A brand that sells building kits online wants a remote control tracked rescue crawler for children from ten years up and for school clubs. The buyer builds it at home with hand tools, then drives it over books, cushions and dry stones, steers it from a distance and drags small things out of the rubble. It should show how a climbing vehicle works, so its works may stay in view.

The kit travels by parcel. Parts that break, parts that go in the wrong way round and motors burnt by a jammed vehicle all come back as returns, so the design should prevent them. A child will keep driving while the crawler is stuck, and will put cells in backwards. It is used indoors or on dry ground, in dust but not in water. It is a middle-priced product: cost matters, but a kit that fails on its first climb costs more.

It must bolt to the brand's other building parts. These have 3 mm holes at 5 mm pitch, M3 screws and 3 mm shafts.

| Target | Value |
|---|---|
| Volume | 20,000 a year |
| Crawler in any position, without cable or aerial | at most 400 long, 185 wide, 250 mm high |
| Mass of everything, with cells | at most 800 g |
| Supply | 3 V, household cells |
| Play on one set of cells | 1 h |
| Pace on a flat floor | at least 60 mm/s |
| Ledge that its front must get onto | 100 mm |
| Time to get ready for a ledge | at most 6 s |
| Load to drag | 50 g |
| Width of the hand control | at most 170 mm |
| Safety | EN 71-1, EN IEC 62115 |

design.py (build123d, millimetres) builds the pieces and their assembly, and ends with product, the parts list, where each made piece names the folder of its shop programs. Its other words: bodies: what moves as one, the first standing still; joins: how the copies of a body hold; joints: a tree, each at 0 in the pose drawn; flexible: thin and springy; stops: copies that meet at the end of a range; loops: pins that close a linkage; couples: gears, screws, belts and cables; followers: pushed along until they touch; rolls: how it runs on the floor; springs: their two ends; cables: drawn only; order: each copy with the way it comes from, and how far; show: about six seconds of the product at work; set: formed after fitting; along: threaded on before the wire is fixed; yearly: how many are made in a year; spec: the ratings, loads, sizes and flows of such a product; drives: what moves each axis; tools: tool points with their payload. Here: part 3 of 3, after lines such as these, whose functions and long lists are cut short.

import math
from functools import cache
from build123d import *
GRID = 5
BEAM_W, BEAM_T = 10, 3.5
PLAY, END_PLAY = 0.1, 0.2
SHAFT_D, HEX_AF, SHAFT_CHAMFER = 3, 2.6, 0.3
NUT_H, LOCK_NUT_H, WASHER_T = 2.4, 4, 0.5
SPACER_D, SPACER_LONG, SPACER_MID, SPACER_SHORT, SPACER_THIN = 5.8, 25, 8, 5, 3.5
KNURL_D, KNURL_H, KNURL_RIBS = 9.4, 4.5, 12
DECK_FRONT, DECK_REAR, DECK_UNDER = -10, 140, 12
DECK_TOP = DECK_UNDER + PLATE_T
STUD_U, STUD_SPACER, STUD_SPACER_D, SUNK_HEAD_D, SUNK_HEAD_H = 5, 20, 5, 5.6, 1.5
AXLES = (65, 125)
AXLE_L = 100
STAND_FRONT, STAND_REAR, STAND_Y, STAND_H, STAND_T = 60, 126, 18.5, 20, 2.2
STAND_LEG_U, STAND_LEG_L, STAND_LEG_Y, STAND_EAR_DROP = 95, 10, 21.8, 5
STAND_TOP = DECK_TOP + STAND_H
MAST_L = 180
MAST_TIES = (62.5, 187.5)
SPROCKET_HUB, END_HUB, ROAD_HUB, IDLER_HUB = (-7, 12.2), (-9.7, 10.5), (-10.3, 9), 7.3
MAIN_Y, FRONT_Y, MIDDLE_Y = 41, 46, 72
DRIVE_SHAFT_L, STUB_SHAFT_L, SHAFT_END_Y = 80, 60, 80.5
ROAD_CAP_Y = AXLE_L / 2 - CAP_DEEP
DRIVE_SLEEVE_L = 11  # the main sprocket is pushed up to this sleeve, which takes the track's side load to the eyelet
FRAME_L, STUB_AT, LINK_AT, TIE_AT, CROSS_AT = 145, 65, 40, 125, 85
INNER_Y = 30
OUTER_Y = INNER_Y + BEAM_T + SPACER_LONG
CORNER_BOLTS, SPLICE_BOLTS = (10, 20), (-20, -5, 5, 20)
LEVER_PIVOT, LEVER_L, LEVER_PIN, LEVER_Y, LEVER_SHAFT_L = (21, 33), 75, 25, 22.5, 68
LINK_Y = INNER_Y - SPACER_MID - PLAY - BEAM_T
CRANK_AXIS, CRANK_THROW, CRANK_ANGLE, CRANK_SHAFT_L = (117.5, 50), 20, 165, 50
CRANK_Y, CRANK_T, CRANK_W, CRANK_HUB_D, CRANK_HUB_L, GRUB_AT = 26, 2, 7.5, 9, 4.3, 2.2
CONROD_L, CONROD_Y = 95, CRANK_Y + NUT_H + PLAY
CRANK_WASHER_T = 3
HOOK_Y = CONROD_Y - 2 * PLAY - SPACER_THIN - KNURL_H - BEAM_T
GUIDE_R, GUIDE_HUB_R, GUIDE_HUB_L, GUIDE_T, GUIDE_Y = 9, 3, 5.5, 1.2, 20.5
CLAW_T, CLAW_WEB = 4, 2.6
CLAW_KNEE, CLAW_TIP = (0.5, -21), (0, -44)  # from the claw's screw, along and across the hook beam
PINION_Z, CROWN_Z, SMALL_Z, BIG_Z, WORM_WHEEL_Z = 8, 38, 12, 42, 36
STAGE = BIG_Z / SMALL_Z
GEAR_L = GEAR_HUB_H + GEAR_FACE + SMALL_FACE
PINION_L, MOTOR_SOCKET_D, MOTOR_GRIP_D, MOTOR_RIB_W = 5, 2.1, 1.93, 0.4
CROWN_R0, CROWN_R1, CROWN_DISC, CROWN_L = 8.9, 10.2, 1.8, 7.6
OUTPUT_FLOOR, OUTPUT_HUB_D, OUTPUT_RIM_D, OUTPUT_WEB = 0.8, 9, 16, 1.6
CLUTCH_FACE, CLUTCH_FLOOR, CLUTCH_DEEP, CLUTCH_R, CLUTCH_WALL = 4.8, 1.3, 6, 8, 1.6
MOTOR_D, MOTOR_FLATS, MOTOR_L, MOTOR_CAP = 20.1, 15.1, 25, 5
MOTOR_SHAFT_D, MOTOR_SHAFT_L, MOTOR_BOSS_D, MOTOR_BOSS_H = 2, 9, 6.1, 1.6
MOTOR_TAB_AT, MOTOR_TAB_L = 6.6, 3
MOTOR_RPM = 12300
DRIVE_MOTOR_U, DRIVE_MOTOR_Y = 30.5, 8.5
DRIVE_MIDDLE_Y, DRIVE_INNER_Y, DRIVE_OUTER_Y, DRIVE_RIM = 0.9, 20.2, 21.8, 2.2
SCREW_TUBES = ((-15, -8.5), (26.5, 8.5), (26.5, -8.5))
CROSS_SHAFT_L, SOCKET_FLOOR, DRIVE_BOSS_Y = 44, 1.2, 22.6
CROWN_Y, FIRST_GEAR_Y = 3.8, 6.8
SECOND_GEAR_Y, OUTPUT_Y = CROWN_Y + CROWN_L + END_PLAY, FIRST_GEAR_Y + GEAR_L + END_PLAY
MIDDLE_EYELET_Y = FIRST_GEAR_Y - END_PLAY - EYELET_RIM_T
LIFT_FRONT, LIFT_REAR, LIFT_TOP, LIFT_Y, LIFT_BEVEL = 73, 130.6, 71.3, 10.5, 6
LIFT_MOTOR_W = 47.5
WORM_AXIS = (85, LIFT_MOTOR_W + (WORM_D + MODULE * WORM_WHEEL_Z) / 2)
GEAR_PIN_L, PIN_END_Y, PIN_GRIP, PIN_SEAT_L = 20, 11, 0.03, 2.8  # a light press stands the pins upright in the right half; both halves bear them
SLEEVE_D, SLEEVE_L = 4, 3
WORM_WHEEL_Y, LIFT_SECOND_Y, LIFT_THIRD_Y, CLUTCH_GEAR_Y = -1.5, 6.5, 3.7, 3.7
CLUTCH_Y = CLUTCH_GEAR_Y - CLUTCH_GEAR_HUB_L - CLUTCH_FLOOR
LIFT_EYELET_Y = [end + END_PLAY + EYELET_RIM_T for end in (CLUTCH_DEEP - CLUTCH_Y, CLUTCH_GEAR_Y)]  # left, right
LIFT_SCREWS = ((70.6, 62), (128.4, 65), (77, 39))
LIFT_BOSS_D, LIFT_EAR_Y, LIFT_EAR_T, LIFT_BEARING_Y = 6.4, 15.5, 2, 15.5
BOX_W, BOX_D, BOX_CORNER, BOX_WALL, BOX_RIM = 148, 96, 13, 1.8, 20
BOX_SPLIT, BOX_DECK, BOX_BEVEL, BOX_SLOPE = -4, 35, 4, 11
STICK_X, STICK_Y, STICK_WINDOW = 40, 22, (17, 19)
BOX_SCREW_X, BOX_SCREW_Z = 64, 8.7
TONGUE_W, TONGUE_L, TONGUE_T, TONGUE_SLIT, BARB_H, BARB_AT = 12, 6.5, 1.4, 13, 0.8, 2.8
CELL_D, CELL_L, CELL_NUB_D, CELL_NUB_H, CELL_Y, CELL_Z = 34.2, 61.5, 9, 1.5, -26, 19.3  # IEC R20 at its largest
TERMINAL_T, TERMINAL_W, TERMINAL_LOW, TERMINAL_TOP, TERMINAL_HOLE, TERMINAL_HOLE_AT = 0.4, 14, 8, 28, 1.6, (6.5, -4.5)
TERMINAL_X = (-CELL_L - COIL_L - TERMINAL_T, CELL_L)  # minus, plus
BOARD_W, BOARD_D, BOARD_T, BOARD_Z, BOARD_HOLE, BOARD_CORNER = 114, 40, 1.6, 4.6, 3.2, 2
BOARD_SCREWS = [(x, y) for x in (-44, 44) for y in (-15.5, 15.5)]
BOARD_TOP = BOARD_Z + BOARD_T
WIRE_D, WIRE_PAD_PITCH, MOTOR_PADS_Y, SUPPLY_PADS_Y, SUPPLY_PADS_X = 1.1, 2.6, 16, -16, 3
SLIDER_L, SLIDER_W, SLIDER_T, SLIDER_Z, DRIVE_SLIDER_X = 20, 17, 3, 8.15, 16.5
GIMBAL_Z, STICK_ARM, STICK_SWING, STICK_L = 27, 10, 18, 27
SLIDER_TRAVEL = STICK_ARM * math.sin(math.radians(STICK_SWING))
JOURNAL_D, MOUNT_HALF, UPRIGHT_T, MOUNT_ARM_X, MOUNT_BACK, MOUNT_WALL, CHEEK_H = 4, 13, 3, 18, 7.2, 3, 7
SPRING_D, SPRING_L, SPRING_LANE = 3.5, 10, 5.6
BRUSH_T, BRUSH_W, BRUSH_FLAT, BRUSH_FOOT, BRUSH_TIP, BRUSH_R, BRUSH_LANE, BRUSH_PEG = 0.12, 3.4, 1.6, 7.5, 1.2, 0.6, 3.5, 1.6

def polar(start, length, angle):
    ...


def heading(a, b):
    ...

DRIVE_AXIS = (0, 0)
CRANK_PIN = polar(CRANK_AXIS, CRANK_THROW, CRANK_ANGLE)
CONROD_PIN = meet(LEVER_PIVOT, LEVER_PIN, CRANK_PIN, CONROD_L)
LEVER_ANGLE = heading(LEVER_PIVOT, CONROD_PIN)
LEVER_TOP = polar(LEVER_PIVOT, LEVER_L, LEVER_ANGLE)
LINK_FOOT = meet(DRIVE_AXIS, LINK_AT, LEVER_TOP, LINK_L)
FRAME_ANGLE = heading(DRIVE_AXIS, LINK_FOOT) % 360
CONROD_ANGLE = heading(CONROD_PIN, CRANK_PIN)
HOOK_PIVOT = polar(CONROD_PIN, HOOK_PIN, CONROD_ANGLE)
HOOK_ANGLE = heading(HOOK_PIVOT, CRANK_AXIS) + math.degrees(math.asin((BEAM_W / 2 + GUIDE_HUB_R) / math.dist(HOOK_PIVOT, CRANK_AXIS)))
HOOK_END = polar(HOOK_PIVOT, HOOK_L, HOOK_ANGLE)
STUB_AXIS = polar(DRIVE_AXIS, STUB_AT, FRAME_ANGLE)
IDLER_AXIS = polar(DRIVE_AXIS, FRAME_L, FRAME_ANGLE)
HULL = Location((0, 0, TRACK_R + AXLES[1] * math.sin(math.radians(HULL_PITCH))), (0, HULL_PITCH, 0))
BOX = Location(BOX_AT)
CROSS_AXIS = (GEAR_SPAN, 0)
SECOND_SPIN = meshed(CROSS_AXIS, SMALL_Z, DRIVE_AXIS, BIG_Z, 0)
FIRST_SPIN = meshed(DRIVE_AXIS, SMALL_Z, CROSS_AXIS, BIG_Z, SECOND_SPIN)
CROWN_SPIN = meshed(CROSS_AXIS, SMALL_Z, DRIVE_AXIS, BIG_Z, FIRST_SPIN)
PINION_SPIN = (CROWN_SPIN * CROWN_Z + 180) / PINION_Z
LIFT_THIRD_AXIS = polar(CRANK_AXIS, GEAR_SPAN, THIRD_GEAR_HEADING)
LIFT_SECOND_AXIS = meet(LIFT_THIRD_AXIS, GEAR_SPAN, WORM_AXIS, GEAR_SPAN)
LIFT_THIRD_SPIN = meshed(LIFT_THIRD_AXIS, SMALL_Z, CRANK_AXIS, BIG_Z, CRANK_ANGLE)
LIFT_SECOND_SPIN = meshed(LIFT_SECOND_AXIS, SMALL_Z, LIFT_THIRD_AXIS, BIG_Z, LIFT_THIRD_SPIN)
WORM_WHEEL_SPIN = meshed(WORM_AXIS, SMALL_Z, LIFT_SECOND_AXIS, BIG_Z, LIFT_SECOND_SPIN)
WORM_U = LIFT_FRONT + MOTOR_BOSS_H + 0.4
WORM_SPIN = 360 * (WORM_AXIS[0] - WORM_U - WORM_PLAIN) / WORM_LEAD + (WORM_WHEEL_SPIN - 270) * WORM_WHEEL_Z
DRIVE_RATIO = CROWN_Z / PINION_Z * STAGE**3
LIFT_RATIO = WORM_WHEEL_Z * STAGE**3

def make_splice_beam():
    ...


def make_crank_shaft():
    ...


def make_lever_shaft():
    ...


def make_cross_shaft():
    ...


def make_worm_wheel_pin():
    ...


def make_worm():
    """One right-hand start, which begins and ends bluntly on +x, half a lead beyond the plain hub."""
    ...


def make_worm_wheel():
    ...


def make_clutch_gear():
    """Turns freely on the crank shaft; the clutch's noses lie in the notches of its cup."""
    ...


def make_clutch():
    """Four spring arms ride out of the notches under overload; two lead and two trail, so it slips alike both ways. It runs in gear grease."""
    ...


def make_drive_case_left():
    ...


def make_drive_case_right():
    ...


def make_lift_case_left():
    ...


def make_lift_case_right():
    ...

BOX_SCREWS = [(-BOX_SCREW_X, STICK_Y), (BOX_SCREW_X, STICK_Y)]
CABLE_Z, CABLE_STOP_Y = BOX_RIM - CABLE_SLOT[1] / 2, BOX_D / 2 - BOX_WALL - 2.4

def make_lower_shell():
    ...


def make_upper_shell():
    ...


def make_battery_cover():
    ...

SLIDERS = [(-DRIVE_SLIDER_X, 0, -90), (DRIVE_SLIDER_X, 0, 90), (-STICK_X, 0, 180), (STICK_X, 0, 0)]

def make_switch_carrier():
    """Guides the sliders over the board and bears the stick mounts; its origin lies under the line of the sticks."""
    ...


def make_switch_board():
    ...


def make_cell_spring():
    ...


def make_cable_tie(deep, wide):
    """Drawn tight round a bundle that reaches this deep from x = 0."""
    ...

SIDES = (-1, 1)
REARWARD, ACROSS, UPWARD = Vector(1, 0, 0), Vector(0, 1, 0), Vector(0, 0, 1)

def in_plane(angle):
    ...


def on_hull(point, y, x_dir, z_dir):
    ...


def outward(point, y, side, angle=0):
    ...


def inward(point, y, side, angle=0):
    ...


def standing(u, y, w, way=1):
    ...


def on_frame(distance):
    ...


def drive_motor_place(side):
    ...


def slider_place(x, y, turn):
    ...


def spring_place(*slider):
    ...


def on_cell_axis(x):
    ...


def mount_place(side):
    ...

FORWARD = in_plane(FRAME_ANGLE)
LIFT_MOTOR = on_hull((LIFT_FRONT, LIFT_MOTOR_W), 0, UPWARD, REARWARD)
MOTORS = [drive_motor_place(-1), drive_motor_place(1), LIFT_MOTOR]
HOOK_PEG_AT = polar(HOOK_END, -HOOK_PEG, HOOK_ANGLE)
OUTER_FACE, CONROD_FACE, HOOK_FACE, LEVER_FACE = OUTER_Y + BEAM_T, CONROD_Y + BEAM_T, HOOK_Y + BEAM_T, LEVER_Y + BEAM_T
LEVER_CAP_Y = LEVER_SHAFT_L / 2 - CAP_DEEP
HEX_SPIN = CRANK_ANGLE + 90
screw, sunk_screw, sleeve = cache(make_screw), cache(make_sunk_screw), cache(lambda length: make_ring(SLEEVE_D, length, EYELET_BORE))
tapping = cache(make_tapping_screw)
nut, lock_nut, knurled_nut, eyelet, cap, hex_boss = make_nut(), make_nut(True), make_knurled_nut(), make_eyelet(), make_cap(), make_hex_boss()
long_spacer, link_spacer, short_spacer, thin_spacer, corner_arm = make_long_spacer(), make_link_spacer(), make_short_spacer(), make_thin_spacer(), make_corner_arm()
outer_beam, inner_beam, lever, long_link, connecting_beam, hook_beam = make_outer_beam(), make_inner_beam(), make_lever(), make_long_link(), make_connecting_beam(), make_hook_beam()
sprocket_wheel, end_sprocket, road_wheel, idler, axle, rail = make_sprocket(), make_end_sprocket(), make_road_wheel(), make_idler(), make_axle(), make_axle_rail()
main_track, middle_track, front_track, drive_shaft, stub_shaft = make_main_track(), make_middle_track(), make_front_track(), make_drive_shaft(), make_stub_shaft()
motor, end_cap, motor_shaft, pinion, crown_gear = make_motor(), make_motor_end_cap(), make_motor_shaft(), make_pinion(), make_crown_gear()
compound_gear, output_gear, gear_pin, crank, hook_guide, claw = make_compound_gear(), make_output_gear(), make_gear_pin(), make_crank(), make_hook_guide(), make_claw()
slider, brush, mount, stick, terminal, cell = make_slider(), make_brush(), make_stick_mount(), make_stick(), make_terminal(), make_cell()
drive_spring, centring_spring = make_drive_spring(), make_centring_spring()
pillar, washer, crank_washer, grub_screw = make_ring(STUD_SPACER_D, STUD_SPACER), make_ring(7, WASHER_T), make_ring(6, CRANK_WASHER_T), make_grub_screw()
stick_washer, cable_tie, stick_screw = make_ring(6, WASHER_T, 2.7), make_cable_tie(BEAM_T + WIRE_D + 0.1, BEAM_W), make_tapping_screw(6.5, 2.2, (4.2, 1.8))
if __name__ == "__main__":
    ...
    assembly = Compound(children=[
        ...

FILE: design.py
        outward(DRIVE_AXIS, 0, -1) * make_drive_case_left(),  # Drive case left-1
        outward(DRIVE_AXIS, 0, 1) * make_drive_case_right(),  # Drive case right-1
        *[outward(p, DRIVE_OUTER_Y, s) * tapping(19) for s in SIDES for p in SCREW_TUBES],  # Drive case screw
        *[inward(DRIVE_AXIS, MIDDLE_EYELET_Y, s) * eyelet for s in SIDES],  # Eyelet
        *[outward(DRIVE_AXIS, DRIVE_INNER_Y, s) * eyelet for s in SIDES],  # Eyelet
        inward(CROSS_AXIS, CROSS_SHAFT_L / 2, -1) * make_cross_shaft(),  # Cross shaft-1
        *[place * motor for place in MOTORS],  # Motor
        *[place * end_cap for place in MOTORS],  # Motor end cap
        *[place * motor_shaft for place in MOTORS],  # Motor shaft
        *[drive_motor_place(s) * Location((0, 0, MOTOR_SHAFT_L - PINION_L), (0, 0, s * (PINION_SPIN - 90))) * pinion for s in SIDES],  # Pinion
        *[outward(CROSS_AXIS, CROWN_Y, s, CROWN_SPIN) * crown_gear for s in SIDES],  # Crown gear
        *[outward(DRIVE_AXIS, FIRST_GEAR_Y, s, FIRST_SPIN) * compound_gear for s in SIDES],  # Compound gear
        *[outward(CROSS_AXIS, SECOND_GEAR_Y, s, SECOND_SPIN) * compound_gear for s in SIDES],  # Compound gear
        *[outward(DRIVE_AXIS, OUTPUT_Y, s) * output_gear for s in SIDES],  # Output gear
        *[outward(DRIVE_AXIS, OUTPUT_Y + OUTPUT_FLOOR, s) * hex_boss for s in SIDES],  # Hex boss
        *[inward(DRIVE_AXIS, SHAFT_END_Y, s) * drive_shaft for s in SIDES],  # Drive shaft

        # lift gearbox
        outward(DRIVE_AXIS, 0, -1) * make_lift_case_left(),  # Lift case left-1
        outward(DRIVE_AXIS, 0, 1) * make_lift_case_right(),  # Lift case right-1
        *[outward(p, LIFT_Y, -1) * tapping(19) for p in LIFT_SCREWS],  # Lift case screw
        *[standing(STAND_LEG_U, s * LIFT_EAR_Y, STAND_TOP + LIFT_EAR_T) * tapping(8) for s in SIDES],  # Ear screw
        *[outward(CRANK_AXIS, y, s) * eyelet for y, s in zip(LIFT_EYELET_Y, SIDES)],  # Eyelet
        *[inward(CRANK_AXIS, LIFT_BEARING_Y, s) * eyelet for s in SIDES],  # Eyelet
        LIFT_MOTOR * Location((0, 0, WORM_U - LIFT_FRONT), (0, 0, -WORM_SPIN)) * make_worm(),  # Worm-1
        inward(WORM_AXIS, PIN_END_Y, 1) * make_worm_wheel_pin(),  # Worm wheel pin-1
        *[inward(p, PIN_END_Y, 1) * gear_pin for p in (LIFT_SECOND_AXIS, LIFT_THIRD_AXIS)],  # Gear pin
        outward(LIFT_THIRD_AXIS, LIFT_THIRD_Y + PLAY, 1) * sleeve(SLEEVE_L),  # Gear sleeve-1
        outward(WORM_AXIS, WORM_WHEEL_Y, 1, WORM_WHEEL_SPIN) * make_worm_wheel(),  # Worm wheel-1
        inward(LIFT_SECOND_AXIS, LIFT_SECOND_Y, 1, LIFT_SECOND_SPIN) * compound_gear,  # Compound gear-5
        inward(LIFT_THIRD_AXIS, LIFT_THIRD_Y, 1, LIFT_THIRD_SPIN) * compound_gear,  # Compound gear-6
        inward(CRANK_AXIS, CLUTCH_GEAR_Y, 1, CRANK_ANGLE) * make_clutch_gear(),  # Clutch gear-1
        outward(CRANK_AXIS, CLUTCH_Y - CLUTCH_DEEP, 1, HEX_SPIN) * make_clutch(),  # Clutch-1
        inward(CRANK_AXIS, CLUTCH_Y, 1, HEX_SPIN) * hex_boss,  # Hex boss-3
        inward(CRANK_AXIS, CRANK_SHAFT_L / 2, 1, HEX_SPIN) * make_crank_shaft(),  # Crank shaft-1
        *[outward(CRANK_AXIS, GUIDE_Y, s, HEX_SPIN) * hook_guide for s in SIDES],  # Hook guide
        *[inward(CRANK_AXIS, CRANK_Y, s, CRANK_ANGLE) * crank for s in SIDES],  # Crank
        *[on_hull(polar(CRANK_AXIS, -HEX_AF / 2 - 3, CRANK_ANGLE), s * (CRANK_Y - GRUB_AT), ACROSS, -in_plane(CRANK_ANGLE)) * grub_screw for s in SIDES],  # Grub screw
        *[inward(CRANK_PIN, CRANK_Y - CRANK_T, s) * screw(18) for s in SIDES],  # Crank pin
        *[outward(CRANK_PIN, CRANK_Y, s) * nut for s in SIDES],  # Crank nut
        *[outward(CRANK_PIN, CONROD_FACE + PLAY, s) * crank_washer for s in SIDES],  # Crank washer
        *[outward(CRANK_PIN, CONROD_FACE + PLAY + CRANK_WASHER_T, s) * nut for s in SIDES],  # Crank nut
        *[outward(CRANK_PIN, CONROD_FACE + PLAY + CRANK_WASHER_T + NUT_H, s) * lock_nut for s in SIDES],  # Lock nut

        # running gear
        *[inward((u, 0), AXLE_L / 2, -1) * axle for u in AXLES],  # Axle
        *[outward((u, 0), MAIN_Y, s, 20) * road_wheel for u in AXLES for s in SIDES],  # Road wheel
        *[outward((u, 0), ROAD_CAP_Y, s) * cap for u in AXLES for s in SIDES],  # Cap
        *[inward(DRIVE_AXIS, MAIN_Y + SPROCKET_HUB[0], s) * sleeve(DRIVE_SLEEVE_L) for s in SIDES],  # Drive sleeve
        *[outward(p, y, s) * sprocket_wheel for p, y in ((DRIVE_AXIS, MAIN_Y), (STUB_AXIS, FRONT_Y)) for s in SIDES],  # Sprocket
        *[outward(p, MIDDLE_Y, s) * end_sprocket for p in (DRIVE_AXIS, STUB_AXIS) for s in SIDES],  # End sprocket
        *[outward(p, y, s) * short_spacer for p, y in ((DRIVE_AXIS, MAIN_Y + SPROCKET_HUB[1]), (STUB_AXIS, FRONT_Y + SPROCKET_HUB[0] - SPACER_SHORT)) for s in SIDES],  # Shaft spacer
        *[inward(STUB_AXIS, SHAFT_END_Y, s) * stub_shaft for s in SIDES],  # Stub shaft
        *[outward(IDLER_AXIS, FRONT_Y, s) * idler for s in SIDES],  # Idler
        *[outward(DRIVE_AXIS, -s * MAIN_Y, -1) * main_track for s in SIDES],  # Main track
        *[outward(DRIVE_AXIS, -s * MIDDLE_Y, -1, FRAME_ANGLE) * middle_track for s in SIDES],  # Middle track
        *[outward(STUB_AXIS, -s * FRONT_Y, -1, FRAME_ANGLE) * front_track for s in SIDES],  # Front track

        # front frame
        *[outward(DRIVE_AXIS, OUTER_Y, s, FRAME_ANGLE) * outer_beam for s in SIDES],  # Outer beam
        *[outward(LINK_FOOT, INNER_Y, s, FRAME_ANGLE) * inner_beam for s in SIDES],  # Inner beam
        on_hull(on_frame(CROSS_AT), SPLICE_BOLTS[0], ACROSS, -FORWARD) * make_splice_beam(),  # Splice beam-1
        *[on_hull(on_frame(CROSS_AT + BEAM_T), y, ACROSS, FORWARD) * screw(10) for y in SPLICE_BOLTS],  # Splice screw
        *[on_hull(on_frame(CROSS_AT - BEAM_T), y, ACROSS, -FORWARD) * nut for y in SPLICE_BOLTS],  # Splice nut
        *[inward(on_frame(CROSS_AT + d), INNER_Y - BEAM_T, s) * screw(10) for s in SIDES for d in CORNER_BOLTS],  # Corner screw
        *[outward(on_frame(CROSS_AT + d), INNER_Y + BEAM_T, s) * nut for s in SIDES for d in CORNER_BOLTS],  # Corner nut
        *[outward(on_frame(TIE_AT), INNER_Y + BEAM_T, s) * long_spacer for s in SIDES],  # Black spacer
        *[outward(on_frame(TIE_AT), OUTER_FACE, s) * screw(35) for s in SIDES],  # Tie screw
        *[inward(on_frame(TIE_AT), INNER_Y, s) * nut for s in SIDES],  # Tie nut
        *[outward(IDLER_AXIS, y, s) * short_spacer for s in SIDES for y in (INNER_Y + BEAM_T, OUTER_Y - SPACER_SHORT)],  # Idler spacer
        *[outward(IDLER_AXIS, OUTER_FACE, s) * screw(40) for s in SIDES],  # Idler screw

        *[inward(IDLER_AXIS, INNER_Y, s) * knurled_nut for s in SIDES],  # Knurled nut
        *[outward(LINK_FOOT, INNER_Y + BEAM_T, s) * long_spacer for s in SIDES],  # Yellow spacer
        *[inward(LINK_FOOT, INNER_Y, s) * link_spacer for s in SIDES],  # Link spacer
        *[outward(LINK_FOOT, OUTER_FACE, s) * screw(50) for s in SIDES],  # Link screw
        *[inward(LINK_FOOT, LINK_Y - PLAY, s) * knurled_nut for s in SIDES],  # Knurled nut

        # linkage and hook
        inward(LEVER_PIVOT, LEVER_SHAFT_L / 2, -1) * make_lever_shaft(),  # Lever shaft-1
        *[outward(LEVER_PIVOT, LEVER_CAP_Y, s) * cap for s in SIDES],  # Cap
        *[outward(LEVER_PIVOT, LEVER_Y, s, LEVER_ANGLE) * lever for s in SIDES],  # Lever
        outward(LINK_FOOT, LINK_Y, -1, heading(LINK_FOOT, LEVER_TOP)) * long_link,  # Long link-1
        inward(LINK_FOOT, LINK_Y + BEAM_T, 1, heading(LINK_FOOT, LEVER_TOP)) * long_link,  # Long link-2
        *[outward(LEVER_TOP, LEVER_FACE, s) * screw(14) for s in SIDES],  # Top pin
        *[inward(CONROD_PIN, LEVER_Y, s) * screw(16) for s in SIDES],  # Lever screw
        *[inward(LEVER_TOP, LEVER_Y, s) * washer for s in SIDES],  # Washer
        *[outward(CONROD_PIN, LEVER_FACE, s) * nut for s in SIDES],  # Lever nut
        *[inward(LEVER_TOP, LINK_Y - PLAY, s) * knurled_nut for s in SIDES],  # Knurled nut
        *[outward(p, CONROD_FACE + 2 * PLAY, s) * knurled_nut for p in (CONROD_PIN, HOOK_PIVOT) for s in SIDES],  # Knurled nut
        *[outward(CONROD_PIN, CONROD_Y, s, CONROD_ANGLE) * connecting_beam for s in SIDES],  # Connecting beam
        *[outward(HOOK_PIVOT, HOOK_Y, s, HOOK_ANGLE) * hook_beam for s in SIDES],  # Hook beam
        *[outward(HOOK_PIVOT, HOOK_FACE, s) * knurled_nut for s in SIDES],  # Knurled nut
        *[outward(HOOK_PIVOT, HOOK_FACE + KNURL_H, s) * thin_spacer for s in SIDES],  # Hook spacer
        *[inward(HOOK_PIVOT, HOOK_Y, s) * screw(20) for s in SIDES],  # Hook pin
        *[outward(HOOK_END, -s * (HOOK_Y + SPACER_LONG / 2) / 2, -1, HOOK_ANGLE) * claw for s in SIDES],  # Claw
        *[inward(p, SPACER_LONG / 2, -1) * long_spacer for p in (HOOK_END, HOOK_PEG_AT)],  # Black spacer
        outward(HOOK_END, HOOK_FACE, -1) * screw(45),  # Claw screw-1
        outward(HOOK_END, HOOK_FACE, 1) * nut,  # Claw nut-1

        # control box
        BOX * make_lower_shell(),  # Lower shell-1
        BOX * make_upper_shell(),  # Upper shell-1
        BOX * make_battery_cover(),  # Battery cover-1
        *[BOX * Location((x, y, BOX_SCREW_Z), (180, 0, 0)) * tapping(12) for x, y in BOX_SCREWS],  # Box screw
        BOX * Pos(0, STICK_Y, 0) * make_switch_carrier(),  # Switch carrier-1
        BOX * Pos(0, STICK_Y, BOARD_Z) * make_switch_board(),  # Switch board-1
        *[BOX * Location((x, STICK_Y + y, BOARD_Z), (180, 0, 0)) * tapping(8) for x, y in BOARD_SCREWS],  # Board screw
        *[slider_place(*p) * slider for p in SLIDERS],  # Slider
        *[slider_place(*p) * Pos(0, s * BRUSH_LANE, SLIDER_Z) * brush for p in SLIDERS for s in SIDES],  # Brush
        *[spring_place(*p) * drive_spring for p in SLIDERS[:2]],  # Drive spring
        *[spring_place(*p) * centring_spring for p in SLIDERS[2:]],  # Centring spring
        *[mount_place(s) * mount for s in SIDES],  # Stick mount
        *[mount_place(s) * Pos(0, STICK_ARM, 0) * stick for s in SIDES],  # Stick
        *[mount_place(s) * Pos(0, STICK_ARM, MOUNT_BACK) * stick_washer for s in SIDES],  # Stick washer
        *[mount_place(s) * Pos(0, STICK_ARM, MOUNT_BACK + WASHER_T) * stick_screw for s in SIDES],  # Stick screw
        *[on_cell_axis(x) * terminal for x in TERMINAL_X],  # Terminal
        on_cell_axis(TERMINAL_X[0] + TERMINAL_T) * make_cell_spring(),  # Cell spring-1
        BOX * Location(Plane((0, CABLE_STOP_Y, CABLE_Z + WIRE_D / 2), x_dir=(0, 0, -1), z_dir=(0, 1, 0))) * make_cable_tie(WIRE_D, 6 * WIRE_D),  # Cable stop-1
        *[on_cell_axis(x) * cell for x in (-CELL_L, 0)],  # Cell
    ])


# The product

YELLOW, ORANGE, BLACK, CLEAR, SMOKE = "#ffc21c plastic", "#f2701e plastic", "black plastic", "clear", "clear #5c5664 smoke"
MOTOR_NAME = "FA-130 brushed DC motor, 3 V, 12300 rpm, 2.1 A stalled"
HANDS = ("left", "right")


def made(folder, material, finish):
    return {"folder": folder, "material": material, "finish": finish}


def fasteners(standard, *names):
    return {name: {"bought": standard, "finish": "zinc steel"} for name in names}


def long_screw(length, forms_from=0):
    """A machine screw; from so far under its head it forms its own thread in knurled nuts."""
    runs = [(pitch, a, b) for pitch, a, b in ((0.5, 0, forms_from), (-0.5, forms_from, length)) if a < b]
    return {"bought": f"pan head machine screw M3 x {length}, cross recess, ISO 7045", "material": "steel", "finish": "zinc steel", "grams": round(0.35 + 0.044 * length, 1),
            "threads": [{"male": True, "d": 3, "pitch": pitch, "from": [0, 0, -a], "to": [0, 0, -b]} for pitch, a, b in runs]}


def copies(name, *numbers):
    return [f"{name}-{n}" for n in numbers]


def spot(point, y=0):
    return list((HULL * Pos(point[0], y, point[1])).position)


def way(direction):
    return list((Location((0, 0, 0), HULL.orientation) * Pos(direction)).position)


def in_box(x, y, z):
    return list((BOX * Pos(x, y, z)).position)


def hinge(name, on, point, y, **more):
    return {"name": name, "type": "hinge", "on": on, "moves": name, "at": spot(point, y), "axis": [0, 1, 0], **more}


def geared(follows, drive, ratio, *between):
    return {"follows": follows, "drive": drive, "ratio": ratio, "between": list(between)}


def put(names, direction=None, travel=30):
    names = [names] if isinstance(names, str) else names
    return {"put": names, "from": list(direction), "travel": travel} if direction is not None else {"put": names}


def group(name, *steps):
    return {"group": name, "steps": list(steps)}


UP, DOWN, BACK, FRONT = way(UPWARD), way(-UPWARD), way(REARWARD), way(-REARWARD)
ABOVE, BELOW = (0, 0, 1), (0, 0, -1)
bodies = {
    "hull": ["Deck-1"],
    "frame": [f"{name}-{n}" for n in (1, 2) for name in ("Outer beam", "Inner beam", "Corner arm", "Black spacer", "Yellow spacer", "Link spacer", "Tie screw", "Tie nut", "Idler screw", "Link screw", "Middle track", "Front track")]
    + [f"{name}-{n}" for n in (1, 2, 3, 4) for name in ("Splice screw", "Splice nut", "Corner screw", "Corner nut", "Idler spacer", "Knurled nut")] + ["Splice beam-1"],
    "crank": ["Crank shaft-1", "Hex boss-3", "Clutch-1", "Clutch gear-1", *copies("Crank nut", 1, 2, 3, 4)]
    + [f"{name}-{n}" for n in (1, 2) for name in ("Crank", "Grub screw", "Hook guide", "Crank pin", "Crank washer", "Lock nut")],
    "lift third gear": ["Compound gear-6"], "lift second gear": ["Compound gear-5"], "worm wheel": ["Worm wheel-1"], "lift rotor": ["Motor shaft-3", "Worm-1"],
    "hook": [*copies("Hook beam", 1, 2), *copies("Claw", 1, 2), *copies("Hook pin", 1, 2), *copies("Hook spacer", 1, 2), *copies("Black spacer", 3, 4), *copies("Knurled nut", 9, 10, 11, 12), "Claw screw-1", "Claw nut-1"],
}
joints = [
    hinge("crank", "hull", CRANK_AXIS, 0),
    hinge("frame", "hull", DRIVE_AXIS, -OUTER_Y - BEAM_T / 2),
    hinge("lift third gear", "hull", LIFT_THIRD_AXIS, 0),
    hinge("lift second gear", "hull", LIFT_SECOND_AXIS, LIFT_SECOND_Y - GEAR_L / 2),
    hinge("worm wheel", "hull", WORM_AXIS, 0),
    {"name": "lift rotor", "type": "hinge", "on": "hull", "moves": "lift rotor", "at": list(LIFT_MOTOR.position), "axis": BACK},
]
couples = [
    geared("lift third gear", "crank", -STAGE, "Compound gear-6", "Clutch gear-1"),
    geared("lift second gear", "lift third gear", -STAGE, "Compound gear-5", "Compound gear-6"),
    geared("worm wheel", "lift second gear", -STAGE, "Worm wheel-1", "Compound gear-5"),
    geared("lift rotor", "worm wheel", WORM_WHEEL_Z, "Worm-1", "Worm wheel-1"),
]
joins = [["Worm-1", "Motor shaft-3", "press"], ["Hex boss-3", "Crank shaft-1", "press"], ["Clutch-1", "Hex boss-3", "press"], ["Battery cover-1", "Upper shell-1", "snap"], ["Cell spring-1", "Terminal-1", "press"],
         *[[pin, "Lift case right-1", "press"] for pin in ("Worm wheel pin-1", *copies("Gear pin", 1, 2))],
         *[[tie, "Mast-1", "tie"] for tie in copies("Cable tie", 1, 2)], *[[f"Brush-{n}", f"Slider-{(n + 1) // 2}", "stake"] for n in range(1, 9)]]
loops, stops, springs = [], [], []

for n, side, hand in zip((1, 2), SIDES, HANDS):
    bodies |= {
        f"{hand} drive": [f"{name}-{n}" for name in ("Drive shaft", "Hex boss", "Output gear", "Drive sleeve", "Sprocket", "End sprocket", "Shaft spacer")],
        f"{hand} second gear": [f"Compound gear-{n + 2}"], f"{hand} first gear": [f"Compound gear-{n}"], f"{hand} crown gear": [f"Crown gear-{n}"],
        f"{hand} rotor": [f"Motor shaft-{n}", f"Pinion-{n}"],
        f"{hand} road wheel": [f"Road wheel-{n}"], f"{hand} rear wheel": [f"Road wheel-{n + 2}"], f"{hand} idler": [f"Idler-{n}"],
        f"{hand} stub shaft": [f"Stub shaft-{n}", f"Sprocket-{n + 2}", f"End sprocket-{n + 2}", f"Shaft spacer-{n + 2}"],
        f"{hand} lever": [f"Lever-{n}", f"Lever screw-{n}", f"Lever nut-{n}", f"Knurled nut-{n + 6}", f"Washer-{n}"], f"{hand} top pin": [f"Top pin-{n}", f"Knurled nut-{n + 4}"],
        f"{hand} link": [f"Long link-{n}"], f"{hand} connecting beam": [f"Connecting beam-{n}"],
    }
    joints += [
        hinge(f"{hand} drive", "hull", DRIVE_AXIS, side * DRIVE_OUTER_Y),
        hinge(f"{hand} second gear", "hull", CROSS_AXIS, side * (SECOND_GEAR_Y + GEAR_L / 2)),
        hinge(f"{hand} first gear", "hull", DRIVE_AXIS, side * (FIRST_GEAR_Y + GEAR_L / 2)),
        hinge(f"{hand} crown gear", "hull", CROSS_AXIS, side * (CROWN_Y + CROWN_L / 2)),
        {"name": f"{hand} rotor", "type": "hinge", "on": "hull", "moves": f"{hand} rotor", "at": list(drive_motor_place(side).position), "axis": FRONT},
        hinge(f"{hand} road wheel", "hull", (AXLES[0], 0), side * MAIN_Y),
        hinge(f"{hand} rear wheel", "hull", (AXLES[1], 0), side * MAIN_Y),
        hinge(f"{hand} stub shaft", "frame", STUB_AXIS, side * FRONT_Y),
        hinge(f"{hand} idler", "frame", IDLER_AXIS, side * FRONT_Y),
        hinge(f"{hand} connecting beam", "crank", CRANK_PIN, side * (CONROD_Y + BEAM_T / 2)),
        hinge(f"{hand} lever", "hull", LEVER_PIVOT, side * (LEVER_Y + BEAM_T / 2)),
        hinge(f"{hand} top pin", f"{hand} lever", LEVER_TOP, side * (LEVER_Y + BEAM_T / 2)),
        hinge(f"{hand} link", f"{hand} lever", LEVER_TOP, side * (LINK_Y + BEAM_T / 2)),
    ]
    loops += [
        {"between": [f"{hand} connecting beam", f"{hand} lever"], "at": spot(CONROD_PIN, side * (CONROD_Y + BEAM_T / 2)), "axis": [0, 1, 0]},
        {"between": [f"{hand} link", "frame"], "at": spot(LINK_FOOT, side * (LINK_Y + BEAM_T / 2)), "axis": [0, 1, 0]},
    ]
    couples += [
        geared(f"{hand} second gear", f"{hand} drive", -STAGE, f"Compound gear-{n + 2}", f"Output gear-{n}"),
        geared(f"{hand} first gear", f"{hand} second gear", -STAGE, f"Compound gear-{n}", f"Compound gear-{n + 2}"),
        geared(f"{hand} crown gear", f"{hand} first gear", -STAGE, f"Crown gear-{n}", f"Compound gear-{n}"),
        geared(f"{hand} rotor", f"{hand} crown gear", -side * CROWN_Z / PINION_Z, f"Pinion-{n}", f"Crown gear-{n}"),
        {"follows": f"{hand} road wheel", "drive": f"{hand} drive", "between": [f"Road wheel-{n}", f"Sprocket-{n}"], "belt": f"Main track-{n}"},
        {"follows": f"{hand} rear wheel", "drive": f"{hand} drive", "between": [f"Road wheel-{n + 2}", f"Sprocket-{n}"], "belt": f"Main track-{n}"},
        {"follows": f"{hand} stub shaft", "drive": f"{hand} drive", "between": copies("End sprocket", n + 2, n), "belt": f"Middle track-{n}"},
        {"follows": f"{hand} idler", "drive": f"{hand} stub shaft", "between": [f"Idler-{n}", f"Sprocket-{n + 2}"], "belt": f"Front track-{n}"},
    ]
    joins += [[a, b, "press"] for a, b in (
        (f"Pinion-{n}", f"Motor shaft-{n}"), (f"Hex boss-{n}", f"Drive shaft-{n}"), (f"Output gear-{n}", f"Hex boss-{n}"),
        (f"Sprocket-{n}", f"Drive shaft-{n}"), (f"End sprocket-{n}", f"Drive shaft-{n}"), (f"Sprocket-{n + 2}", f"Stub shaft-{n}"), (f"End sprocket-{n + 2}", f"Stub shaft-{n}"),
        (f"Eyelet-{n}", "Drive case middle-1"), (f"Eyelet-{n + 2}", f"Drive case {hand}-1"), (f"Eyelet-{n + 4}", f"Lift case {hand}-1"), (f"Eyelet-{n + 6}", f"Lift case {hand}-1"),
        (f"Cap-{n}", "Axle-1"), (f"Cap-{n + 2}", "Axle-2"), (f"Cap-{n + 4}", "Lever shaft-1"), (f"Hook guide-{n}", "Crank shaft-1"))]

    # A stick rocks its mount fore and aft, and rocks on it sideways; each way moves one slider.
    mount_name, stick_name, swing = f"{hand} stick", f"{hand} stick sideways", [-STICK_SWING, STICK_SWING]
    bodies |= {mount_name: [f"Stick mount-{n}", f"Stick washer-{n}", f"Stick screw-{n}"], stick_name: [f"Stick-{n}"]}
    joints += [
        {"name": mount_name, "type": "hinge", "on": "hull", "moves": mount_name, "at": in_box(side * STICK_X, STICK_Y, GIMBAL_Z), "axis": [1, 0, 0], "range": swing},
        {"name": stick_name, "type": "hinge", "on": mount_name, "moves": stick_name, "at": in_box(side * STICK_X, STICK_Y, GIMBAL_Z + STICK_ARM), "axis": [0, 1, 0], "range": swing},
    ]
    for k, name, driver, height, runs in ((n, f"{hand} switch", mount_name, GIMBAL_Z - STICK_ARM, [0, 1, 0]), (n + 2, ("spare switch", "lift switch")[n - 1], stick_name, GIMBAL_Z, [1, 0, 0])):
        place = slider_place(*SLIDERS[k - 1])
        ends = [list((place * Pos(end * SPRING_L / 2, SPRING_LANE, SLIDER_Z + SLIDER_T + PLAY)).position) for end in SIDES]
        bodies[name] = [f"Slider-{k}", *copies("Brush", 2 * k - 1, 2 * k)]
        joints.append({"name": name, "type": "slide", "on": "hull", "moves": name, "at": list((place * Pos(0, 0, SLIDER_Z)).position), "axis": runs, "range": [-SLIDER_TRAVEL, SLIDER_TRAVEL]})
        loops.append({"type": "slot", "between": [name, driver], "at": list((place * Pos(0, 0, height)).position), "axis": [runs[1], runs[0], 0], "along": [0, 0, 1]})
        springs.append({"copy": f"Drive spring-{n}" if k == n else f"Centring spring-{n}", "from": ["hull", ends[0]], "to": [name, ends[1]], "window": True})
        stops += [{"joint": driver, "at": end, "between": [f"Stick-{n}", "Upper shell-1"]} for end in swing]

# The hook lies on its guides by its weight, and a hand can lift it until it meets the mast; the range listed is what a turn of the crank needs
joints.append(hinge("hook", "left connecting beam", HOOK_PIVOT, -CONROD_Y - BEAM_T / 2, range=[-35, 18]))
loops.append({"between": ["hook", "right connecting beam"], "at": spot(HOOK_PIVOT, CONROD_Y + BEAM_T / 2), "axis": [0, 1, 0]})


def motor_steps(n, gear, from_shaft):
    return group(f"motor {n}", put([f"Motor-{n}", f"Motor end cap-{n}", f"Motor shaft-{n}"]), put(gear, from_shaft, 12))


def drive_side_steps(n, side, hand):
    out, inner = (0, side, 0), (0, -side, 0)
    return [
        put(f"Eyelet-{n}", out), put(f"Crown gear-{n}", out), put(f"Compound gear-{n}", out),
        motor_steps(n, f"Pinion-{n}", FRONT), put(f"@motor {n}", out), put(f"Compound gear-{n + 2}", out),
        # the shaft stands in a fixture whose depth sets the boss's place
        group(f"{hand} output", put(f"Drive shaft-{n}"), put(f"Hex boss-{n}", inner, 22), put(f"Output gear-{n}", inner, 22)), put(f"@{hand} output", out),
        group(f"{hand} case", put(f"Drive case {hand}-1"), put(f"Eyelet-{n + 2}", inner, 15)), put(f"@{hand} case", out, 80),
        put(copies("Drive case screw", 3 * n - 2, 3 * n - 1, 3 * n), out),
    ]


def crank_steps(n, side):
    out, inner = (0, side, 0), (0, -side, 0)
    return [
        put(f"Hook guide-{n}", out),
        group(f"crank {n}", put(f"Crank-{n}"), put(f"Crank pin-{n}", inner), put(f"Crank nut-{n}", out)), put(f"@crank {n}", out),
        put(f"Grub screw-{n}", way(-in_plane(CRANK_ANGLE)), 8),
    ]


def running_gear_steps(n, side, hand):
    out, inner = (0, side, 0), (0, -side, 0)
    return [
        put(copies("Road wheel", n, n + 2), out), put(copies("Cap", n, n + 2), out), put(f"Drive sleeve-{n}", out, 65), put(f"Sprocket-{n}", out, 55), put(f"Shaft spacer-{n}", out, 35),
        {"put": [f"Main track-{n}"], "in_place": "wound"},
        group(f"{hand} side",
              put(f"Inner beam-{n}"), put(f"Corner arm-{n}", inner), put(copies("Corner screw", 2 * n - 1, 2 * n), inner, 12), put(copies("Corner nut", 2 * n - 1, 2 * n), out),
              group(f"{hand} outer beam",
                    put(f"Outer beam-{n}"), put([f"Idler screw-{n}", f"Tie screw-{n}", f"Link screw-{n}"], out, 55),
                    put([f"Idler spacer-{2 * n}", f"Black spacer-{n}", f"Yellow spacer-{n}"], inner, 50), put(f"Idler-{n}", inner, 40), put(f"Idler spacer-{2 * n - 1}", inner),
                    group(f"{hand} stub", put(f"Stub shaft-{n}"), put(f"Sprocket-{n + 2}", inner, 40), put(f"Shaft spacer-{n + 2}", inner)), put(f"@{hand} stub", inner),
                    {"put": [f"Front track-{n}"], "in_place": "wound"}),
              put(f"@{hand} outer beam", out, 40), put([f"Tie nut-{n}", f"Knurled nut-{n}", f"Link spacer-{n}"], inner, 20),
              put(f"Long link-{n}", inner, 15), put(f"Knurled nut-{n + 2}", inner, 10)),
        put(f"@{hand} side", out, 85), put(copies("End sprocket", n, n + 2), out), {"put": [f"Middle track-{n}"], "in_place": "wound"},
    ]


def lever_steps(n, side, hand):
    out, inner = (0, side, 0), (0, -side, 0)
    return [
        group(f"{hand} lever", put(f"Lever-{n}"), put(f"Top pin-{n}", out), put(f"Washer-{n}", inner), put(f"Lever screw-{n}", inner), put(f"Lever nut-{n}", out)),
        put(f"@{hand} lever", out), put(f"Knurled nut-{n + 4}", inner, 10), put(f"Cap-{n + 4}", out),
    ]


def hook_side_steps(n, side):
    return group(f"hook side {n}", put(f"Hook beam-{n}"), put([f"Hook pin-{n}", f"Claw-{n}"], (0, -side, 0)), put(f"Knurled nut-{n + 10}", (0, side, 0)), put(f"Hook spacer-{n}", (0, side, 0)))


def connecting_steps(n, side):
    out = (0, side, 0)
    return [put(f"Connecting beam-{n}", out), put([*copies("Knurled nut", n + 6, n + 8), f"Crank washer-{n}"], out), put(f"Crank nut-{n + 2}", out), put(f"Lock nut-{n}", out)]


LEFT, RIGHT = (0, -1, 0), (0, 1, 0)
order = [
    put("Deck-1"),
    group("mast", put("Corner arm-3"), put("Mast-1", BACK), put(copies("Mast screw", 3, 4), FRONT, 15), put(copies("Mast nut", 3, 4), BACK)),
    put("@mast", UP), put(copies("Mast screw", 1, 2), UP, 12), put(copies("Mast nut", 1, 2), DOWN),
    put("Lever bridge-1", UP), put(copies("Bridge screw", 1, 2), DOWN),
    put(copies("Axle rail", 1, 2), DOWN), put(copies("Rail screw", 1, 2, 3, 4), UP), put(copies("Rail nut", 1, 2, 3, 4), DOWN),
    put("Gearbox stand-1", UP), put(copies("Stand screw", 1, 2), DOWN),
    group("drive gearbox", put("Drive case middle-1"), put("Cross shaft-1", LEFT, 50), *drive_side_steps(1, -1, "left"), *drive_side_steps(2, 1, "right")),
    put("@drive gearbox", DOWN), put(copies("Skid pillar", 1, 2), DOWN), put("Skid plate-1", DOWN), put(copies("Skid screw", 1, 2), DOWN, 40), put(copies("Skid nut", 1, 2), UP),
    group("lift gearbox",
          put("Lift case right-1"), put("Eyelet-8", RIGHT, 15), put(["Eyelet-6", "Worm wheel pin-1", *copies("Gear pin", 1, 2)], LEFT), put("Gear sleeve-1", LEFT), put("Compound gear-5", LEFT), put("Worm wheel-1", LEFT), put("Compound gear-6", LEFT),
          motor_steps(3, "Worm-1", BACK), put("@motor 3", LEFT),
          group("clutch", put("Crank shaft-1"), put("Hex boss-3", LEFT), put("Clutch-1", LEFT), put("Clutch gear-1", RIGHT, 35)), put("@clutch", LEFT, 45),
          group("lift case lid", put("Lift case left-1"), put("Eyelet-5", RIGHT, 15), put("Eyelet-7", LEFT, 15)), put("@lift case lid", LEFT), put(copies("Lift case screw", 1, 2, 3), LEFT),
          *crank_steps(1, -1), *crank_steps(2, 1)),
    put("@lift gearbox", UP, 45), put(copies("Ear screw", 1, 2), UP, 45),
    put([*copies("Axle", 1, 2), "Lever shaft-1"], LEFT, 90),
    *running_gear_steps(1, -1, "left"), *running_gear_steps(2, 1, "right"),
    put("Splice beam-1", way(in_plane(FRAME_ANGLE - 90))), put(copies("Splice screw", 1, 2, 3, 4), way(FORWARD), 12), put(copies("Splice nut", 1, 2, 3, 4), way(-FORWARD), 8),
    *lever_steps(1, -1, "left"), *lever_steps(2, 1, "right"),
    group("hook", hook_side_steps(1, -1), put("@hook side 1"), put(copies("Black spacer", 3, 4), RIGHT), hook_side_steps(2, 1), put("@hook side 2", RIGHT), put("Claw screw-1", LEFT, 50), put("Claw nut-1", RIGHT)),
    put("@hook", UP, 40), *connecting_steps(1, -1), *connecting_steps(2, 1),
    *[{"put": [tie], "in_place": "tied"} for tie in copies("Cable tie", 1, 2)],
    group("control box",
          put("Lower shell-1"), group("minus contact", put("Terminal-1"), put("Cell spring-1", (1, 0, 0), 10)), put("@minus contact", ABOVE), put("Terminal-2", ABOVE),
          group("switchgear",
                put("Switch carrier-1"), put([*copies("Drive spring", 1, 2), *copies("Centring spring", 1, 2)], BELOW, 10),
                *[step for k in (1, 2, 3, 4) for step in (group(f"slider {k}", put(f"Slider-{k}"), put(copies("Brush", 2 * k - 1, 2 * k), BELOW, 5)), put(f"@slider {k}", BELOW))],
                put("Switch board-1", BELOW), put(copies("Board screw", 1, 2, 3, 4), BELOW)),
          put("@switchgear", ABOVE), {"put": ["Cable stop-1"], "in_place": "tied"},
          *[step for n, side in zip((1, 2), SIDES) for step in (
              group(f"stick {n}", put(f"Stick mount-{n}"), put(f"Stick-{n}", (0, -side, 0)), put(f"Stick washer-{n}", (0, -side, 0)), put(f"Stick screw-{n}", (0, -side, 0))), put(f"@stick {n}", ABOVE))],
          put("Upper shell-1", ABOVE, 55), put(copies("Box screw", 1, 2), BELOW), put("Cell-1", ABOVE, 40), put("Cell-2", ABOVE, 40), {"put": ["Battery cover-1"], "path": [[0, -TONGUE_L - 1.5, 0], [0, 0, 40]]}),
    put("@control box", ABOVE),
]


def control_wire(k, colour):
    """One core of the flat cable: from its pad, out of the box, over to the mast and down it to a motor's tag."""
    lane, side = (k - 2.5) * WIRE_D, -1 if k < 3 else 1
    behind = DECK_REAR + BEAM_T + WIRE_D / 2 + 0.05
    pad_y = STICK_Y + MOTOR_PADS_Y
    mast_top = Vector(spot((behind, MAST_TIES[1])))
    crest = (mast_top + Vector(in_box(0, BOX_D, 0))) / 2
    toward = (mast_top - crest).project_to_plane(Plane.XY).normalized()
    crest = Vector(crest.X, crest.Y, mast_top.Z + 70) + UPWARD.cross(toward) * lane
    route = [(in_box((k - 2.5) * WIRE_PAD_PITCH, pad_y, BOARD_TOP), ABOVE), (in_box(lane, CABLE_STOP_Y - 1.3, CABLE_Z), RIGHT), (in_box(lane, BOX_D / 2 + 3, CABLE_Z), RIGHT),
             (in_box(lane, BOX_D / 2 + 45, 100), ABOVE), (list(crest), list(toward)),
             (spot((behind, DECK_TOP + MAST_L + 2 * GRID), lane), DOWN), (spot((behind, MAST_TIES[0] - 3), lane), DOWN)]
    if k in (2, 3):
        tag = (LIFT_FRONT - MOTOR_L - MOTOR_TAB_L, LIFT_MOTOR_W + side * MOTOR_TAB_AT)
        route += [(spot((behind + 3, 45), side * 7), DOWN), (spot((DECK_REAR - 5, 27), side * 9), FRONT), (spot((STAND_FRONT, 27), side * 5), FRONT),
                  (spot((tag[0] - 9 - side * 2, 37), side * 2), UP), (spot(tag), BACK)]
    else:
        tag = (DRIVE_MOTOR_U + MOTOR_L + MOTOR_TAB_L, MOTOR_TAB_AT * (1 if k in (1, 5) else -1))  # the gear trains are mirrored, so the right motor's leads are crossed
        route += [(spot((behind + 9, 35), 2 * lane), DOWN), (spot((DECK_REAR - 2, tag[1]), side * DRIVE_MOTOR_Y), FRONT), (spot(tag, side * DRIVE_MOTOR_Y), FRONT)]
    return {"d": WIRE_D, "finish": f"{colour} plastic", "through": [["hull", point, list(direction)] for point, direction in route]}


def supply_wire(side, colour):
    eye = (on_cell_axis(TERMINAL_X[side > 0]) * Pos(*TERMINAL_HOLE_AT, TERMINAL_T)).position
    route = [(list(eye), (1, 0, 0)), (in_box(side * 66, CELL_Y + 9, eye.Z), RIGHT), (in_box(side * 66, BOX_SPLIT - 2, BOX_RIM - 1.5), RIGHT), (in_box(side * 55, 2, BOX_RIM - 2), (-side, 0, 0)),
             (in_box(side * 12, 4, BOX_RIM - 2), (-side, 0, 0)), (in_box(side * SUPPLY_PADS_X, STICK_Y + SUPPLY_PADS_Y, BOARD_TOP), BELOW)]
    return {"d": WIRE_D, "finish": f"{colour} plastic", "through": [["hull", point, list(direction)] for point, direction in route]}


product = {
    "name": "Rescue crawler, six tracks, with wired control box",
    "yearly": 20000,
    "pieces": {
        "Deck": made("deck", "ABS", CLEAR),
        "Skid plate": made("skid_plate", "ABS", CLEAR),
        "Axle rail": made("axle_rail", "ABS", CLEAR),
        "Drive case middle": made("drive_case_middle", "ABS", CLEAR),
        "Drive case left": made("drive_case_left", "ABS", CLEAR),
        "Drive case right": made("drive_case_right", "ABS", CLEAR),
        "Lift case left": made("lift_case_left", "ABS", CLEAR),
        "Lift case right": made("lift_case_right", "ABS", CLEAR),
        "Lever bridge": made("lever_bridge", "ABS", BLACK),
        "Gearbox stand": made("gearbox_stand", "ABS", BLACK),
        "Claw": made("claw", "ABS", BLACK),
        "Hook guide": made("hook_guide", "ABS", BLACK),
        "Outer beam": made("outer_beam", "ABS", YELLOW),
        "Inner beam": made("inner_beam", "ABS", YELLOW),
        "Splice beam": made("splice_beam", "ABS", YELLOW),
        "Lever": made("lever", "ABS", YELLOW),
        "Long link": made("long_link", "ABS", YELLOW),
        "Connecting beam": made("connecting_beam", "ABS", YELLOW),
        "Hook beam": made("hook_beam", "ABS", YELLOW),
        "Mast": made("mast", "ABS", YELLOW),
        "Corner arm": made("corner_arm", "ABS", YELLOW),
        "Knurled nut": made("knurled_nut", "ABS", YELLOW),
        "Yellow spacer": made("long_spacer", "ABS", YELLOW),
        "Black spacer": made("long_spacer", "ABS", BLACK),
        "Link spacer": made("link_spacer", "ABS", YELLOW),
        "Hook spacer": made("thin_spacer", "ABS", YELLOW),
        "Idler spacer": made("short_spacer", "ABS", BLACK),
        "Shaft spacer": made("short_spacer", "ABS", ORANGE),
        "Sprocket": made("sprocket", "ABS", ORANGE),
        "End sprocket": made("end_sprocket", "ABS", ORANGE),
        "Road wheel": made("road_wheel", "ABS", ORANGE),
        "Idler": made("idler", "ABS", ORANGE),
        "Cap": made("cap", "LDPE", ORANGE),
        "Main track": made("main_track", "TPE", "black rubber") | {"set": True},
        "Middle track": made("middle_track", "TPE", "black rubber") | {"set": True},
        "Front track": made("front_track", "TPE", "black rubber") | {"set": True},
        "Pinion": made("pinion", "PA6", "#9a62c8 plastic"),
        "Worm": made("worm", "PA6", "white plastic"),
        "Crown gear": made("crown_gear", "acetal (POM)", "#f0c828 plastic"),
        "Output gear": made("output_gear", "acetal (POM)", "#f0c828 plastic"),
        "Compound gear": made("compound_gear", "acetal (POM)", "#3faf78 plastic"),
        "Worm wheel": made("worm_wheel", "acetal (POM)", "#3faf78 plastic"),
        "Clutch gear": made("clutch_gear", "acetal (POM)", "#b08e74 plastic"),
        "Clutch": made("clutch", "acetal (POM)", "#b08e74 plastic"),
        "Drive shaft": made("drive_shaft", "steel C45", "zinc steel"),
        "Stub shaft": made("stub_shaft", "steel C45", "zinc steel"),
        "Crank shaft": made("crank_shaft", "steel C45", "zinc steel"),
        "Axle": made("axle", "mild steel S235", "zinc steel"),
        "Lever shaft": made("lever_shaft", "mild steel S235", "zinc steel"),
        "Cross shaft": made("cross_shaft", "mild steel S235", "zinc steel"),
        "Gear pin": made("gear_pin", "mild steel S235", "zinc steel"),
        "Worm wheel pin": made("worm_wheel_pin", "mild steel S235", "zinc steel"),
        "Hex boss": made("hex_boss", "brass C260", "brass"),
        "Crank": made("crank", "zinc", "nickel"),
        "Lower shell": made("lower_shell", "ABS", SMOKE),
        "Upper shell": made("upper_shell", "ABS", SMOKE),
        "Battery cover": made("battery_cover", "ABS", SMOKE),
        "Switch carrier": made("switch_carrier", "ABS", BLACK),
        "Slider": made("slider", "acetal (POM)", BLACK) | {"set": True},
        "Stick mount": made("stick_mount", "acetal (POM)", BLACK),
        "Stick": made("stick", "ABS", BLACK),
        "Brush": made("brush", "phosphor bronze", "bronze") | {"flexible": True},
        "Terminal": made("terminal", "steel DC01", "nickel"),
        "Cell spring": made("cell_spring", "spring steel", "nickel"),
        "Drive spring": made("drive_spring", "spring steel", "steel"),
        "Centring spring": made("centring_spring", "spring steel", "steel"),
        "Switch board": made("switch_board", "FR4", "green"),
        "Motor": {"bought": MOTOR_NAME, "material": "steel", "finish": "zinc steel", "grams": 14.6},
        "Motor end cap": {"bought": MOTOR_NAME, "material": "PA6", "finish": "white plastic", "grams": 1.5},
        "Motor shaft": {"bought": MOTOR_NAME, "material": "steel", "finish": "steel", "grams": 0.9},
        "Cell": {"bought": "D cell R20, zinc-carbon, 1.5 V, 6 Ah", "material": "steel", "finish": "#e6c850 paint", "grams": 95},
        "Eyelet": {"bought": "brass bearing eyelet 3.1 x 4 x 3, rim 5.5", "material": "brass", "finish": "brass", "grams": 0.17},
        "Gear sleeve": {"bought": "brass spacer tube 3.1 x 4 x 3", "material": "brass", "finish": "brass", "grams": 0.13},
        "Drive sleeve": {"bought": "brass spacer tube 3.1 x 4 x 11", "material": "brass", "finish": "brass", "grams": 0.47},
        "Skid pillar": {"bought": "aluminium spacer tube 3.2 x 5 x 20", "material": "aluminium", "finish": "aluminium", "grams": 0.63},
        "Crank washer": {"bought": "aluminium round spacer M3 x 3, plain, outside 6", "material": "aluminium", "finish": "aluminium", "grams": 0.16},
        **{name: {"bought": "cable tie 2.5 x 100, nylon, 80 N", "material": "pa66", "finish": "natural white nylon", "grams": 0.3, "flexible": True} for name in ("Cable tie", "Cable stop")},
        **fasteners("ISO7045 M3x10", "Rail screw", "Mast screw", "Splice screw", "Corner screw"),
        **fasteners("ISO7045 M3x18", "Crank pin"),
        **fasteners("ISO7045 M3x35", "Tie screw"),
        "Skid screw": {"bought": "countersunk machine screw M3 x 35, cross recess, DIN 965", "material": "steel", "finish": "zinc steel", "grams": 1.6,
                       "threads": [{"male": True, "d": 3, "pitch": 0.5, "from": [0, 0, -SUNK_HEAD_H], "to": [0, 0, -35]}]},
        "Top pin": long_screw(14),
        "Lever screw": long_screw(16, 8),
        "Hook pin": long_screw(20),
        "Idler screw": long_screw(40),
        "Claw screw": long_screw(45, 45),
        "Link screw": long_screw(50),
        **fasteners("ISO4032 M3", "Skid nut", "Rail nut", "Mast nut", "Splice nut", "Corner nut", "Tie nut", "Crank nut", "Lever nut", "Claw nut"),
        **fasteners("ISO10511 M3", "Lock nut"),
        **fasteners("ISO7089 M3", "Washer"),
        **fasteners("ISO4026 M3x3", "Grub screw"),
        **fasteners("TAPPING 2.9x8", "Ear screw", "Board screw"),
        **fasteners("TAPPING 2.2x6.5", "Stick screw"),
        **fasteners("ISO7089 M2.5", "Stick washer"),
        **fasteners("TAPPING 2.9x9.5", "Bridge screw"),
        **fasteners("TAPPING 2.9x12", "Box screw", "Stand screw"),
        **fasteners("TAPPING 2.9x19", "Drive case screw", "Lift case screw"),
    },
    "bodies": bodies,
    "joins": joins,
    "joints": joints,
    "loops": loops,
    "couples": couples,
    "stops": stops,
    "springs": springs,
    "followers": [{"joint": "hook", "between": ["Hook beam-1", "Hook guide-1"], "toward": 1}],
    # A motor gives 0.7 mN m at work and 3.5 stalled; the spur trains pass on 60% of it, the worm train 25%, and the greased clutch slips at 0.31 N m.
    "drives": [
        *[{"joint": f"{hand} drive", "by": [f"Motor-{n}", f"Motor shaft-{n}"], "rated": 0.09, "peak": 0.43, "speed": round(6 * MOTOR_RPM / DRIVE_RATIO)} for n, hand in zip((1, 2), HANDS)],
        {"joint": "crank", "by": ["Motor-3", "Motor shaft-3"], "rated": 0.27, "peak": 0.31, "speed": round(6 * MOTOR_RPM / LIFT_RATIO)},
    ],
    "tools": [{"on": "Claw-1", "at": spot(polar(HOOK_END, CLAW_TIP[1], HOOK_ANGLE + 90), -HOOK_Y + CLAW_T / 2), "payload_kg": 0.05}],
    "rolls": {"along": [-1, 0, 0], "wheels": [["left rear wheel", "Road wheel-3"], ["right rear wheel", "Road wheel-4"], ["left idler", "Idler-1"], ["right idler", "Idler-2"]], "driven_by": "left rear wheel"},
    # One rail: 3 V from two D cells in series, by the red (+) and black (-) wires to J1 and the resettable 2 A fuse F1; 1.6 A with all motors at work, 2.1 A for a stalled one.
    # F1 guards against a short circuit. Each motor has a resettable fuse of its own, which holds 0.75 A and trips on a stall, and 100 nF across its leads against arcing.
    # Left motor: left slider's brushes, F2, C1, J2, blue and red cores. Lift motor: lift slider's brushes, F3, C2, J3, white and yellow cores.
    # There are no brakes, encoders or sensors; a stick that is let go springs back and opens both leads of its motor from the cells.
    "cables": [*[control_wire(k, colour) for k, colour in enumerate(("blue", "red", "white", "yellow", "orange", "blue"))], supply_wire(-1, "black"), supply_wire(1, "red")],
    "order": order,
    "show": [
        {"move": {"left stick": -STICK_SWING, "right stick": -STICK_SWING}, "seconds": 0.3},
        {"move": {"left drive": -360, "right drive": -360}, "seconds": 1.2, "steady": True},
        {"move": {"left stick": 0, "right stick": 0}, "seconds": 0.3},
        {"move": {"right stick sideways": STICK_SWING}, "seconds": 0.3},
        {"move": {"crank": 300}, "seconds": 4, "steady": True},
        {"move": {"right stick sideways": 0}, "seconds": 0.3},
    ],
    "spec": {"grams": 705, "volts": 3},
}
